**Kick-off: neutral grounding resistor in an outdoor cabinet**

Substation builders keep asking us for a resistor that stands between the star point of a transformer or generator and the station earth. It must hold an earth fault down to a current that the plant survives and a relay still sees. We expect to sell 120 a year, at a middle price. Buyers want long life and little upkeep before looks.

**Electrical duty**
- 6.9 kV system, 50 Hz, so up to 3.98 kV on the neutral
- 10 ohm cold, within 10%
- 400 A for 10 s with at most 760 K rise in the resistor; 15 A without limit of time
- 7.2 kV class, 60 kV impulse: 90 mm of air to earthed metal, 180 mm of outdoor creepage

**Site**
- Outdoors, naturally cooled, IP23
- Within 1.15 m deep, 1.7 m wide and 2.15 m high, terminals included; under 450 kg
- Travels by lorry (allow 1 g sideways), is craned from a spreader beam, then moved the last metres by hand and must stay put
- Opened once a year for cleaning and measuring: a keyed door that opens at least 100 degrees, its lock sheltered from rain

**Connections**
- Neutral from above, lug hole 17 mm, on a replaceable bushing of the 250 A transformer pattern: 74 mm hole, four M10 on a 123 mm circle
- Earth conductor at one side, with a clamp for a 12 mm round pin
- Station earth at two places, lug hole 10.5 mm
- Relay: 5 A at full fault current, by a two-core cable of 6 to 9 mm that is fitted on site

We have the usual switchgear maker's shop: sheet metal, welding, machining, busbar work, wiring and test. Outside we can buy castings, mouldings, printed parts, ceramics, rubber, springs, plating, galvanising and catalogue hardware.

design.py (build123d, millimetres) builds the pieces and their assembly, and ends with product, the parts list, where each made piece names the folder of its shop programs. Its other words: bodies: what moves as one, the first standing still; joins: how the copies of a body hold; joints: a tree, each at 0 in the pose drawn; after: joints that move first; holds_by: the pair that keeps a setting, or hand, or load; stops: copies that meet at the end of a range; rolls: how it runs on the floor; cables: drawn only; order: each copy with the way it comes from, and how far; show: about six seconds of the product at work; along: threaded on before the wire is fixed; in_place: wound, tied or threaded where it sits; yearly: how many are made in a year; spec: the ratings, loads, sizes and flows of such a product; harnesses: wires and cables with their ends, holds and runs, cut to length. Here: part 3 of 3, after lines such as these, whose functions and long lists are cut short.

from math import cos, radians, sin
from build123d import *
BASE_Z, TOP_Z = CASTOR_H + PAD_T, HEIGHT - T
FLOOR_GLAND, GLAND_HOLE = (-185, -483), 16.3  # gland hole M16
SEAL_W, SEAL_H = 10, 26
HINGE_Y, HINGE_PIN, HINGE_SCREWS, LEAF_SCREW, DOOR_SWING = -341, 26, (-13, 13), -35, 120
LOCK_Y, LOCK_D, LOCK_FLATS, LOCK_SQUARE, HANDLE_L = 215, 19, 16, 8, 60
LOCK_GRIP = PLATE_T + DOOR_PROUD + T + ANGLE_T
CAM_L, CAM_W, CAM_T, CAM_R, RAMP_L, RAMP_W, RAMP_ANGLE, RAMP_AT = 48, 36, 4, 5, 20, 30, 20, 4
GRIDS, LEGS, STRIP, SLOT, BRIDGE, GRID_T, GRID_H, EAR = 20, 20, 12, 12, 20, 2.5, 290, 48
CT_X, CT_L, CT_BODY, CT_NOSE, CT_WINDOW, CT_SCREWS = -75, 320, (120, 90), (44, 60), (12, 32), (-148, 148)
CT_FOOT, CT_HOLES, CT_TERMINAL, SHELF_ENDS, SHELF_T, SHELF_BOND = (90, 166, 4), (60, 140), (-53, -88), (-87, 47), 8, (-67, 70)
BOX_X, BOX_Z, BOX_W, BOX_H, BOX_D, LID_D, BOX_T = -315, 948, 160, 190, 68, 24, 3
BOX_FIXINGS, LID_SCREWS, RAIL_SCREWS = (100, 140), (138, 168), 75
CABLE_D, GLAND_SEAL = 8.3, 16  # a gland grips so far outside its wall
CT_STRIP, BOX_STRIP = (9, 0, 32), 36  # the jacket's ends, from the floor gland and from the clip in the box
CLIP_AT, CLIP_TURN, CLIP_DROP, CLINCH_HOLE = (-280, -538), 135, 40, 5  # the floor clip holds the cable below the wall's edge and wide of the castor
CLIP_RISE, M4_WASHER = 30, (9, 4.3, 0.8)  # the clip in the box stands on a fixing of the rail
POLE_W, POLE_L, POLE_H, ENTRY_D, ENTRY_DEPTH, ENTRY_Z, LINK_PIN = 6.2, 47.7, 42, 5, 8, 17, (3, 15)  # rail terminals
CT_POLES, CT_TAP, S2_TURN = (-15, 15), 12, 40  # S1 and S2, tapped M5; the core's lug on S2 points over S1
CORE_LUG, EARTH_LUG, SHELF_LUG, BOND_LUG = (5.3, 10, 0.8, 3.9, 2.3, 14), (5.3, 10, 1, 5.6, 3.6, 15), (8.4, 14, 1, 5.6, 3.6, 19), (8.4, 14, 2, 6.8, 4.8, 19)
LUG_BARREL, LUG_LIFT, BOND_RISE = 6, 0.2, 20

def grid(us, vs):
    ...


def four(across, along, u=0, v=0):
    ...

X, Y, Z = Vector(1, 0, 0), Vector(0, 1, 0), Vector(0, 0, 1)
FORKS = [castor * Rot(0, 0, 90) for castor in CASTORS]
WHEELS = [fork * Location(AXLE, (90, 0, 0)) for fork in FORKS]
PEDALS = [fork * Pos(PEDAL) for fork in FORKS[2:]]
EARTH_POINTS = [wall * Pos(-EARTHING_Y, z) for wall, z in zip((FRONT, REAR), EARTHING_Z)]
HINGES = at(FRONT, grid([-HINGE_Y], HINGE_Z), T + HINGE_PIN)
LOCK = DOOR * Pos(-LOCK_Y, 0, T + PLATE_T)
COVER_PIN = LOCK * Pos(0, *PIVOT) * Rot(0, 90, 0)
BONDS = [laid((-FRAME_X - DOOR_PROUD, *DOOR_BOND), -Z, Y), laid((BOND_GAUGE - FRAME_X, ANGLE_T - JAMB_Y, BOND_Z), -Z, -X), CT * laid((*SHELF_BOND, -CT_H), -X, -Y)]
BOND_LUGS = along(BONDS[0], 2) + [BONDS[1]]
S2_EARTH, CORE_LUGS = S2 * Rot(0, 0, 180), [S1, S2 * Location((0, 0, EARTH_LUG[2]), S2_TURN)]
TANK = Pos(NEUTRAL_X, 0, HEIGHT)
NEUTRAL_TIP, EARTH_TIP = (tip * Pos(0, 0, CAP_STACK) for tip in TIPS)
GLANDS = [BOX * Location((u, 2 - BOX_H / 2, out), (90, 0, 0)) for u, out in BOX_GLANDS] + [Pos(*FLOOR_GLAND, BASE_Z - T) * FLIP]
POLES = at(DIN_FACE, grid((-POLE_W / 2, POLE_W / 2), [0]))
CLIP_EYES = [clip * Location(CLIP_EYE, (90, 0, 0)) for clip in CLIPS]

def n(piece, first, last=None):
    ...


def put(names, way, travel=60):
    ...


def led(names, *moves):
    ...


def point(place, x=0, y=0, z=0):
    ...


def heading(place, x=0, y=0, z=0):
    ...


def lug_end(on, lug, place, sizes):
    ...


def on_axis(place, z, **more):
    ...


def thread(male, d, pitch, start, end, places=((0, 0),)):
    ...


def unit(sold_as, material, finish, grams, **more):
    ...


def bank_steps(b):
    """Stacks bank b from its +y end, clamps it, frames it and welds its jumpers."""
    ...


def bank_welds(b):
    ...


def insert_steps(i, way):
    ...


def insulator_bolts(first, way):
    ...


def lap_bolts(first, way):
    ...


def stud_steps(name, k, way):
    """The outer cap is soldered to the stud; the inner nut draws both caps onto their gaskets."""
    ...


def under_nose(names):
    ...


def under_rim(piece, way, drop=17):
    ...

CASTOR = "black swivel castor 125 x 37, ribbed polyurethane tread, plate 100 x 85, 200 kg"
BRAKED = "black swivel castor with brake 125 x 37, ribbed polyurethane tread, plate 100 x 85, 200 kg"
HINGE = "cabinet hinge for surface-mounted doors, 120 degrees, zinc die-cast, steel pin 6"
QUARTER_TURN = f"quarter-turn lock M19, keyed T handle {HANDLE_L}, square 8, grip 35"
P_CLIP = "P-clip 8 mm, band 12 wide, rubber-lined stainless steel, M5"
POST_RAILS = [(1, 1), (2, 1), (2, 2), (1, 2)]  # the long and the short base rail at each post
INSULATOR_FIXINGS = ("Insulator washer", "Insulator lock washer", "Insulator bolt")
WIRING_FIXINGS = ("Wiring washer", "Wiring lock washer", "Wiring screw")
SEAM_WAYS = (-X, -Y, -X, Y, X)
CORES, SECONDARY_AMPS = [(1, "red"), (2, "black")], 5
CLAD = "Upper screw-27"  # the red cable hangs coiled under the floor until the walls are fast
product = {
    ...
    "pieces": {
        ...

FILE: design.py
        "Panel spacer": unit("plain steel spacer sleeve 12 x 6.4 x 6", "mild steel S235", "zinc steel", 3.8),
        "Weld stud": unit("weld stud M8 x 16, ISO 13918 PT, stainless A2", "stainless steel 304", "stainless steel", 7, threads=thread(True, 8, 1.25, 2, 16)),
        "Ring stud": unit("weld stud M10 x 55, ISO 13918 PS, stainless A2", "stainless steel 304", "stainless steel", 29, threads=thread(True, 10, 1.5, 2, 55)),
        "Eye bolt": unit("lifting eye bolt M12 x 70 with collar, eye 38 x 62, 340 kg, stainless A2", "stainless steel A2", "stainless steel", 230, threads=thread(True, 12, 1.75, 0, -70)),
        "Eye seal": unit("sealing washer 34 x 25 x 3", "rubber EPDM", "black rubber", 4),
        "Bond lug": unit("crimp ring terminal for 10 mm2, hole 8.4, angled 90 degrees", "copper, tinned", "tin", 7),
        "Core lug": unit("bare crimp ring terminal for 2.5 mm2, M5, DIN 46234", "copper, tinned", "tin", 0.8),
        "Earth lug": unit("bare crimp ring terminal for 4 to 6 mm2, M5, DIN 46234", "copper, tinned", "tin", 1.5),
        "Shelf lug": unit("bare crimp ring terminal for 4 to 6 mm2, M8, DIN 46234", "copper, tinned", "tin", 2),
        "Floor standoff": unit(f"hexagon standoff M5 x {CLIP_DROP}, female-female, 8 across flats, stainless", "stainless steel A2", "stainless steel", 9, threads=thread(False, 5, 0.8, 0, CLIP_DROP)),
        "Rail standoff": unit(f"nickel-plated brass spacing pillar M4, {CLIP_RISE} long, stud 8, tapped 10 deep, 7 across flats", "brass", "nickel", 6,
                              threads=thread(True, 4, 0.7, 0, -8) + thread(False, 4, 0.7, CLIP_RISE, CLIP_RISE - 10)),
        "Clip band": unit(P_CLIP, "stainless steel A2", "stainless steel", 4.9),
        "Clip liner": unit(P_CLIP, "rubber EPDM", "black rubber", 0.9),
        "Castor plate": unit(CASTOR, "zinc steel", "black paint", 304),
        "Castor fork": unit(CASTOR, "zinc steel", "black paint", 430),
        "Castor wheel": unit(CASTOR, "rubber", "black rubber", 358),
        "Braked castor plate": unit(BRAKED, "zinc steel", "black paint", 304),
        "Braked castor fork": unit(BRAKED, "zinc steel", "black paint", 513),
        "Braked castor wheel": unit(BRAKED, "rubber", "black rubber", 358),
        "Braked castor pedal": unit(BRAKED, "zinc steel", "black paint", 70),
        "Hinge block": unit(HINGE, "zinc die-cast", "black paint", 160, threads=thread(False, 6, 1, -HINGE_PIN, 16 - HINGE_PIN, grid([0], HINGE_SCREWS))),
        "Hinge leaf": unit(HINGE, "zinc die-cast", "black paint", 110),
        "Door seal": unit(f"hollow door seal {SEAL_W} x {SEAL_H}, soft sponge, 30 N a metre at most when squeezed 4, self-adhesive, joined to a frame", "rubber EPDM", "black rubber", 300),
        "Lock barrel": unit(QUARTER_TURN, "zinc die-cast", "chrome", 40, threads=thread(True, LOCK_D, 1, 0, -30)),
        "Lock knob": unit(QUARTER_TURN, "zinc die-cast", "black paint", 100, threads=thread(False, 5, 0.8, -LOCK_GRIP - CAM_T + 0.4, 12 - LOCK_GRIP)),
        "Lock nut": unit("panel nut M19 x 1", "zinc steel", "zinc steel", 7, threads=thread(False, LOCK_D, 1, 0, 4)),
        "Box base": unit("junction box 160 x 190 x 92, IP66: base with brass inserts", "PC V0", "#93a6b8 plastic", 330,
                         threads=thread(False, 5, 0.8, BOX_D, BOX_D - 14, four(*LID_SCREWS)) + thread(False, 4, 0.7, BOX_T + 11, BOX_T, grid((-RAIL_SCREWS / 2, RAIL_SCREWS / 2), [0]))),
        "Box lid": unit("junction box 160 x 190 x 92, IP66: lid with foamed-in seal", "PC V0", "#93a6b8 plastic", 200),
        "DIN rail": unit("DIN rail 35 x 7.5, 100 long", "zinc steel", "zinc steel", 33),
        "Rail terminal": unit("screw-clamp rail terminal with bridge socket, 4 mm2, 32 A, 800 V", "PA6-GF30 V0", "light grey plastic", 8.7),
        "Shorting link": unit("insulated plug-in bridge for rail terminals, 2 poles, pitch 6.2, 32 A", "copper, tinned", "red plastic", 2),
        "End stop": unit("end stop clip for 35 mm rail", "PA6 V0", "dark grey plastic", 8),
        "Gland": unit("nylon cable gland M16 x 1.5, long thread, for cable 6 to 9 mm", "PA6", "dark grey plastic", 6.4, threads=thread(True, 16, 1.5, 0, -9)),
        "Gland nut": unit("gland locknut M16 x 1.5", "PA6", "dark grey plastic", 1.3, threads=thread(False, 16, 1.5, 0, 5)),
        "Current transformer": unit("cast-resin bar-through current transformer 400/5, 5 VA, 7.2/20/60 kV, window 32 x 12, terminals M5", "cast epoxy with iron and copper", "#6b3524 plastic", 5500,
                                    threads=[{"male": False, "d": 4, "pitch": 0.7, "from": [x, CT_NOSE[0] / 2, 0], "to": [x, CT_WINDOW[0] / 2, 0]} for x in CT_SCREWS]
                                    + [{"male": False, "d": 5, "pitch": 0.8, "from": [CT_TERMINAL[0], y, CT_TERMINAL[1]], "to": [CT_TERMINAL[0] + CT_TAP, y, CT_TERMINAL[1]]} for y in CT_POLES]),
    },
    "bodies": {
        "cabinet": [],
        "door": ["Door-1", "Door seal-1", "Lock plate-1", "Lock barrel-1", "Lock nut-1", "Weld stud-5", "Stud nut-5", "Bond washer-1", "Bond lug-1", "Bond lock washer-1",
                 *n("Door rib", 1, 3), *n("Cover pin", 1, 2), *n("Wave washer", 1, 2), *n("Hinge leaf", 1, 3), *n("Leaf screw", 1, 3), *n("Leaf nut", 1, 3)],
        "cover": ["Lock cover-1"],
        "latch": ["Lock knob-1", "Cam-1", "Cam washer-1", "Cam lock washer-1", "Cam screw-1"],
        **{f"fork {i}": [name] for i, name in enumerate(n("Castor fork", 1, 2) + n("Braked castor fork", 1, 2), 1)},
        **{f"wheel {i}": [name] for i, name in enumerate(n("Castor wheel", 1, 2) + n("Braked castor wheel", 1, 2), 1)},
        **{f"pedal {i}": [name] for i, name in enumerate(n("Braked castor pedal", 1, 2), 3)},
    },
    "joins": [
        *[[f"Post-{i}", name, "weld"] for i, (a, b) in enumerate(POST_RAILS, 1)  # MIG; beads that lie under a panel are dressed flush
          for name in (f"Castor pad-{i}", f"Long rail-{a}", f"Long rail-{a + 2}", f"Short rail-{b}", f"Short rail-{b + 2}")],
        *[[f"Castor pad-{i}", name, "weld"] for i, (a, b) in enumerate(POST_RAILS, 1) for name in (f"Long rail-{a}", f"Short rail-{b}")],
        *[[a, b, "weld"] for a, b in grid(n("Bank rail", 1, 2), n("Long rail", 1, 2)) + grid(["Long rail-5"], n("Short rail", 3, 4))
          + grid(["Lintel-1"], ["Post-1", "Post-4"]) + grid(["Hinge jamb-1", "Latch jamb-1"], ["Lintel-1", "Long rail-1"])],
        *[[f"Lifting lug-{i}", f"Short rail-{i + 2}", "weld"] for i in (1, 2)],
        *[[f"Beam gusset-{i}", name, "weld"] for i in (1, 2) for name in (f"Short rail-{i + 2}", "Long rail-5")],
        ["Keeper-1", "Latch jamb-1", "weld"], ["Bushing plate-1", "Post-2", "weld"], ["Bushing plate-1", "Short rail-1", "weld"],
        *[[name, f"Post-{i}", "weld"] for name, i in zip(n("Packer", 1, 3) + n("Corner packer", 1, 2) + n("Panel spacer", 1, 2), (1, 2, 4, 3, 3, 1, 4))],
        *[[a, b, "weld"] for a, b in grid(["Earth pad-1"], ["Latch jamb-1", "Post-4", "Earthing bolt-1"]) + grid(["Earth pad-2"], ["Long rail-2", "Post-2", "Earthing bolt-2"])
          + grid(["CT shelf-1"], ["Short rail-1", "Bank rail-1"])],
        *[[a, b, "weld"] for a, b in bank_welds(0) + bank_welds(1)],  # TIG, nickel-chromium filler
        ["Roof doubler-1", "Roof-1", "weld"], *[[name, "Door-1", "weld"] for name in n("Door rib", 1, 3)],  # TIG stitches
        *[["Roof-1", name, "weld"] for name in n("Weld stud", 1, 4) + n("Ring stud", 1, 4)], ["Door-1", "Weld stud-5", "weld"],  # stud welds
        *[[f"Insert cement-{i + k}", name, "glue"] for i in range(1, 9) for k in (0, 8) for name in (f"Insulator insert-{i + k}", f"Post insulator-{i}")],
        ["Flange cement-1", "Earth porcelain-1", "glue"], ["Flange cement-1", "Earth flange-1", "glue"],
        ["Bushing cap-1", "Neutral stud-1", "solder"], ["Bushing cap-2", "Earth stud-1", "solder"],  # tin-silver solder seals the caps; the nuts carry pull and current
        ["Terminal pin-1", "Terminal socket-1", "solder"],  # silver-brazed by torch in its M12 thread, before tinning
        ["Door seal-1", "Door-1", "glue"], *[[name, "Lock plate-1", "press"] for name in n("Cover pin", 1, 2)],
        *[[name, "DIN rail-1", "clamp"] for name in n("End stop", 1, 2)],
        ["Gland plug-1", "Gland-2", "press"],  # gripped by the gland's rubber insert
        ["Clinch stud-1", "Floor screen-1", "press"], *[["Shorting link-1", name, "press"] for name in n("Rail terminal", 1, 2)],  # the link's legs are sprung
    ],
    "joints": [
        {"name": "door", "type": "hinge", "on": "cabinet", "moves": "door", "at": point(HINGES[1]), "axis": [0, 0, 1], "range": [0, DOOR_SWING], "after": {"latch": 90}, "holds_by": "hand"},
        {"name": "cover", "type": "hinge", "on": "door", "moves": "cover", "at": point(COVER_PIN), "axis": [0, 1, 0], "range": [0, 90], "holds_by": ["Wave washer-1", "Lock cover-1"]},
        # The lock's own stops end the turn; its key and the seal's pressure on the cam keep it shut
        {"name": "latch", "type": "hinge", "on": "door", "moves": "latch", "at": point(LOCK), "axis": [1, 0, 0], "range": [0, 90], "after": {"cover": 90}, "holds_by": ["Lock knob-1", "Lock barrel-1"]},
        *[{"name": f"swivel {i}", "type": "hinge", "on": "cabinet", "moves": f"fork {i}", "at": point(p), "axis": [0, 0, 1]} for i, p in enumerate(FORKS, 1)],
        *[{"name": f"wheel {i}", "type": "hinge", "on": f"fork {i}", "moves": f"wheel {i}", "at": point(p), "axis": [1, 0, 0]} for i, p in enumerate(WHEELS, 1)],
        # The pedal locks its wheel inside the bought castor
        *[{"name": f"brake {i}", "type": "hinge", "on": f"fork {i}", "moves": f"pedal {i}", "at": point(p), "axis": [1, 0, 0], "range": [0, 15],
           "holds_by": [f"Braked castor pedal-{i - 2}", f"Braked castor fork-{i - 2}"]} for i, p in enumerate(PEDALS, 3)],
    ],
    "stops": [{"joint": "door", "at": DOOR_SWING, "between": ["Hinge leaf-2", "Hinge block-2"]},
              *[{"joint": "cover", "at": angle, "between": ["Lock cover-1", "Lock plate-1"]} for angle in (0, 90)]],
    "rolls": {"along": [0, 1, 0], "wheels": [[f"wheel {i}", name] for i, name in enumerate(n("Castor wheel", 1, 2) + n("Braked castor wheel", 1, 2), 1)]},
    "harnesses": [
        # One cable, stripped at both ends: it leaves by the floor, passes under the wall's edge and rises to the box, where its cores arch over to the upper clamps
        {"name": "CT secondary", "after": "Core lug-1",
         "ends": {**{f"ct{i}": lug_end("Current transformer-1", f"Core lug-{i}", lug, CORE_LUG) for i, lug in enumerate(CORE_LUGS, 1)},
                  "ct strip": {"by": "strip", "at": point(Pos(*FLOOR_GLAND, BASE_Z), *CT_STRIP), "along": [0.6, 0, 0.8]},
                  "box strip": on_axis(CLIP_EYES[1], BOX_STRIP, by="strip"),
                  **{f"box{i}": {"on": f"Rail terminal-{i}", "by": "ferrule", "at": point(pole, 0, POLE_L / 2, ENTRY_Z), "out": [0, 0, 1], "after": CLAD, "fitted_in_place": True}
                     for i, pole in enumerate(POLES, 1)}},
         "holds": {"floor gland": on_axis(GLANDS[2], GLAND_SEAL, by="Gland-3"), "floor clip": on_axis(CLIP_EYES[0], 0, by="Clip liner-1", after="Clip liner-1"),
                   "box gland": on_axis(GLANDS[0], GLAND_SEAL, by="Gland-1", after=CLAD), "box clip": on_axis(CLIP_EYES[1], 0, by="Clip liner-2", after="Clip liner-2")},
         "runs": [["ct1", 65, "ct strip"], ["ct2", 85, "ct strip"],
                  ["ct strip", 52, "floor gland", 136, "floor clip", 773, [-322, -592, 140], "box gland", 112, "box clip", BOX_STRIP, "box strip"],
                  ["box strip", 85, [-358, -614, 1001], [-330, -612, 1004], "box1"], ["box strip", 110, [-360, -614, 1010], [-325, -612, 1014], "box2"]],
         "cables": [{"kind": "2x2.5 red silicone cable", "d": CABLE_D, "from": "ct strip", "to": "box strip", "cores": [[f"S{i}", str(i), str(i), colour, SECONDARY_AMPS] for i, colour in CORES]}],
         "wires": [[f"S{i}", f"{end}{i}.1", f"{end} strip.{i}", f"2.5 mm2 {colour} silicone", SECONDARY_AMPS] for end in ("ct", "box") for i, colour in CORES]},
        # S2 is earthed to the frame, here only
        {"name": "CT earth", "after": "Earth lug-1",
         "ends": {"ct": lug_end("Current transformer-1", "Earth lug-1", S2_EARTH, EARTH_LUG), "shelf": lug_end("CT shelf-1", "Shelf lug-1", BONDS[2], SHELF_LUG)},
         "runs": [["ct", 105, [-140, -380, 208], [-175, -367, 198], "shelf"]],
         "wires": [["S2>PE", "ct.1", "shelf.1", "4 mm2 green-yellow silicone"]]},
        # A bow that unwinds round the hinge line; with the door shut it stays over 110 from live metal
        {"name": "Door bond", "after": "Bond lug-2",
         "ends": {end: {"on": on, "drawn": f"Bond lug-{i}", "by": "ring M8", "at": point(lug, BOND_LUG[5], 0, BOND_RISE), "out": heading(lug, z=1)}
                  for i, (end, on, lug) in enumerate(zip(("door", "jamb"), ("Weld stud-5", "Hinge jamb-1"), BOND_LUGS), 1)},
         "runs": [["jamb", 265, "door"]],
         "wires": [["PE", "jamb.1", "door.1", "10 mm2 green-yellow silicone flex"]]},
    ],
    "order": [
        {"put": n("Castor pad", 1, 4)},
        *[put(names, Z) for names in (n("Post", 1, 4), n("Long rail", 1, 2), n("Short rail", 1, 2), n("Bank rail", 1, 2))],
        put(["Hinge jamb-1", "Latch jamb-1"], -X), put(["Lintel-1", "Keeper-1"], -X), put(n("Long rail", 3, 4), Z), put(n("Short rail", 3, 4), Z), put(["Long rail-5"], Z),

        put(n("Beam gusset", 1, 2), -Z),
        put(["Packer-1", "Packer-3", "Earth pad-1"], -X), put(["Packer-2", "Panel spacer-1", "Lifting lug-1", "Bushing plate-1"], -Y), put(["CT shelf-1"], Z),
        put(["Corner packer-1", "Panel spacer-2", "Lifting lug-2"], Y), put(["Corner packer-2", "Earth pad-2"], X), put(["Earthing bolt-1"], X), put(["Earthing bolt-2"], -X),
        # Here the welded frame is tapped and galvanised
        *[{"group": f"insulator {i}", "steps": [{"put": n("Post insulator", i)}, *insert_steps(i, -Z), *insert_steps(i + 8, Z)]} for i in range(1, 9)],
        *[put([f"@insulator {i}"], Z) for i in range(1, 5)], *[put(n(piece, 1, 4), -Z, 100) for piece in INSULATOR_FIXINGS],
        {"group": "floor", "steps": [{"put": ["Floor screen-1"]}, put(["Clinch stud-1"], Z)]},
        put(["@floor"], -Z), put(n("Floor bolt", 1, 8), -Z), put(n("Rail washer", 1, 8), Z, 20), put(n("Floor nut", 1, 8), Z, 20),
        put(["Gland-3", "Floor standoff-1"], -Z), put(["Gland nut-3"], Z),
        *[put([f"Castor {part}-{i}" for part in ("plate", "fork", "wheel")], -Z) for i in (1, 2)],
        *[put([f"Braked castor {part}-{i}" for part in ("plate", "fork", "wheel", "pedal")], -Z) for i in (1, 2)],
        put(n("Castor lock washer", 1, 16), -Z, 15), put(n("Castor bolt", 1, 16), -Z, 15),
        {"group": "lower bank", "steps": bank_steps(0)}, put(["@lower bank"], X, 900), *insulator_bolts(9, Z),
        *[put([f"@insulator {i}"], Z) for i in range(5, 9)], *insulator_bolts(5, -Z),
        {"group": "upper bank", "steps": bank_steps(1)}, put(["@upper bank"], X, 900), *insulator_bolts(13, Z),
        put(["Link bar-1"], Y, 500), *lap_bolts(3, Y), *lap_bolts(7, Y),
        {"group": "earth lead", "steps": [{"put": ["Earth bar-1"]}, put(["Current transformer-1"], X, 600), put(n("CT screw", 1, 2), Y)]},
        led(["@earth lead"], -10 * Y, 100 * Z, -450 * Y), *lap_bolts(1, -Y),
        *[put(names, Z, 20) for names in (n("CT washer", 1, 4), n("CT bolt", 1, 4), ["Shelf lug-1"])], under_nose(["Earth lug-1"]),
        put(["Bond lock washer-3"], Z, 20), put(["CT bolt-5"], Z, 20), *[under_nose(n(piece, 1, 2)) for piece in ("Core lug", *WIRING_FIXINGS)],
        # The cushion is a closed ring, stretched over the collar
        {"group": "neutral bushing", "steps": [{"put": ["Neutral porcelain-1"]}, {"put": ["Cushion-1"], "in_place": "opened"}, *stud_steps("Neutral stud", 1, Z),
                                               *[put([name], Z) for name in ("Terminal nut-1", "Terminal washer-1", "Terminal nut-2")]]},
        {"group": "roof", "steps": [{"put": ["Roof-1"]}, put(["Roof doubler-1"], -Z), put(n("Weld stud", 1, 4), -Z), put(n("Ring stud", 1, 4), Z),
                                    *[put([name], Z, 400) for name in ("Flange gasket-1", "Base ring-1", "Centring ring-1", "@neutral bushing")],
                                    led(["Press ring-1"], 26 * Z, 150 * Y), led(["Press ring-2"], 26 * Z, -150 * Y),
                                    led(n("Ring nut", 1, 2), 20 * Z, -150 * Y), led(n("Ring nut", 3, 4), 20 * Z, 150 * Y)]},
        put(["@roof"], Z, 250), *[led(names, -80 * Z, -200 * X) for names in (["Rail washer-9", "Rail washer-12"], ["Stud nut-1", "Stud nut-4"])],
        *[led(names, -80 * Z, 200 * X) for names in (n("Rail washer", 10, 11), n("Stud nut", 2, 3))],
        *[put(n(piece, 1, 2), Z, 90) for piece in ("Eye washer", "Eye seal", "Eye bolt")], *[put(n(piece, 1, 2), -Z) for piece in ("Eye lock washer", "Eye nut")],
        put(["Neutral bar-1"], -Z, 45), *lap_bolts(5, -Y), *[put([name], -Z) for name in ("Terminal washer-3", "Spring washer-1", "Contact nut-3")],
        *[put([name], -X) for name in ("Earthing nut-1", "Lower front panel-1", "Earthing washer-1", "Earthing lock washer-1", "Earthing nut-2")],
        {"group": "door", "steps": [
            {"put": ["Door-1"]}, put(n("Door rib", 1, 3), X), put(["Weld stud-5"], X),
            *[put([f"Hinge block-{i}", f"Hinge leaf-{i}"], -X) for i in (1, 2, 3)], put(n("Leaf screw", 1, 3), -X), put(n("Leaf nut", 1, 3), X), put(["Door seal-1"], X),
            put(["Lock plate-1"], -X), put(["Lock barrel-1", "Lock knob-1"], -X, 90), put(["Lock nut-1"], X), put(["Lock cover-1"], -X),
            put(n("Wave washer", 1, 2), Z), put(["Cover pin-1"], Y), put(["Cover pin-2"], -Y)]},
        put(["@door"], -X, 100), *[led([name], 60 * X, 500 * Y) for name in ("Cam-1", "Cam washer-1", "Cam lock washer-1", "Cam screw-1")],
        led(n("Hinge screw", 1, 6), 80 * X, -400 * Y), *[led([name], 80 * X, -400 * Y) for name in ("Bond washer-1", "Bond lug-1")],
        *[led([name], 20 * Y, 60 * X, -400 * Y) for name in ("Bond lug-2", "Bond lock washer-2", "Bond bolt-1")], led(["Bond nut-1"], -20 * Y, 60 * X, -400 * Y),
        *[led([name], 80 * X, -400 * Y) for name in ("Bond lock washer-1", "Stud nut-5")],
        {"group": "terminal", "steps": [{"put": ["Terminal socket-1"]}, put(["Terminal pin-1"], -Z)]},
        {"group": "earth bushing", "steps": [{"put": ["Earth porcelain-1"]}, put(["Earth flange-1"], Y, 160), {"put": ["Flange cement-1"], "in_place": "poured"}, *stud_steps("Earth stud", 2, -Y),
                                             *[put([name], -Y) for name in ("Contact nut-5", "Terminal washer-2", "Terminal nut-3", "@terminal")]]},
        {"group": "right wall", "steps": [
            {"put": ["Lower right panel-1"]}, put(["Box base-1"], -Y), put(n("Bonded washer", 1, 4), -Y, 100), put(n("Box screw", 1, 4), -Y, 100),
            put(n("Box nut", 1, 4), Y), put(n("Gland", 1, 2), -Z, 15), put(n("Gland nut", 1, 2), Z, 15), put(["Gland plug-1"], -Z),
            {"group": "terminal row", "steps": [{"put": ["DIN rail-1"]}, *[put([name], X, 100) for name in ("End stop-1", "Rail terminal-1", "Rail terminal-2", "End stop-2")]]},
            put(["@terminal row"], -Y, 100), put(["Rail screw-1", "Standoff washer-1"], -Y, 100), put(["Rail standoff-1"], -Y, 100)]},
        put(["@right wall"], -Y, 200), put(["Wall gasket-1"], -Y), put(["@earth bushing"], -Y, 200), led(n("Flange screw", 1, 4), 195 * Y, 20 * Z, 400 * X),
        *[put([name], Y, 40) for name in ("Terminal washer-4", "Spring washer-2", "Contact nut-4")],
        put(["Lower left panel-1"], Y), *[put([name], X) for name in ("Earthing nut-3", "Lower rear panel-1", "Earthing washer-2", "Earthing lock washer-2", "Earthing nut-4")],
        *[put(n("Lower screw", 6 * i + 1, 6 * i + 6), way) for i, way in enumerate(SEAM_WAYS)],
        under_rim("Upper rear panel", X), under_rim("Upper right panel", -Y), under_rim("Upper left panel", Y), under_rim("Upper front panel", -X, 12),
        *[put(n("Upper screw", 5 * i + 1, 5 * i + 5), way) for i, way in enumerate(SEAM_WAYS)], put(["Upper screw-26"], -Y), put(["Upper screw-27"], Y),
        put(["Clip band-1", "Clip liner-1"], -Z, 20), *[put(n(piece, 3), -Z, 20) for piece in WIRING_FIXINGS],
        *[put(names, -Y) for names in (["Clip band-2", "Clip liner-2"], ["Standoff washer-2"], ["Rail screw-2"], ["Shorting link-1"], ["Box lid-1"], n("Lid screw", 1, 4))],
    ],
    "show": [{"move": {"roll": 250}, "seconds": 1.5}, {"move": {"brake 3": 15, "brake 4": 15}, "seconds": 0.4}, {"move": {"cover": 90}, "seconds": 0.8},
             {"move": {"latch": 90}, "seconds": 0.8}, {"move": {"door": 115}, "seconds": 2.5}],
    "spec": {
        # 400 A is the rating for 10 s; the watts are those of 15 A without end
        "volts": 3984, "amps": 400, "hz": 50, "ka": 0.4, "bil_kv": 60, "ohms": 10, "seconds": 10, "watts_lost": 2300, "cooling": "AN", "ip": "IP23",
        "size": [1020, 1520, 1920], "grams": 370000, "hot": {name: 700 for name in n("Grid", 1, 2 * GRIDS)},
        "loads": [{"on": name, "newtons": 1850, "way": [0, 0, 1]} for name in n("Eye bolt", 1, 2)],  # straight up, from a spreader beam
        "mates": [["Neutral stud-1", "stud M16", point(NEUTRAL_TIP), [0, 0, 1]], ["Earthing bolt-1", "stud M10", point(EARTH_POINTS[0]), [-1, 0, 0]],
                  ["Neutral porcelain-1", "bushing 24/250"], ["Roof-1", "tank hole 24/250", point(TANK), [0, 0, 1]], ["Link bar-1", "bar end 30"],
                  ["Neutral bar-1", "bar end 30"], ["Earth bar-1", "bar end 30"], ["Current transformer-1", "CT window 30"],
                  ["DIN rail-1", "DIN rail"], ["Rail terminal-1", "DIN foot"], ["Floor screen-1", "gland hole M16", point(GLANDS[2]), [0, 0, -1]]],
    },
}
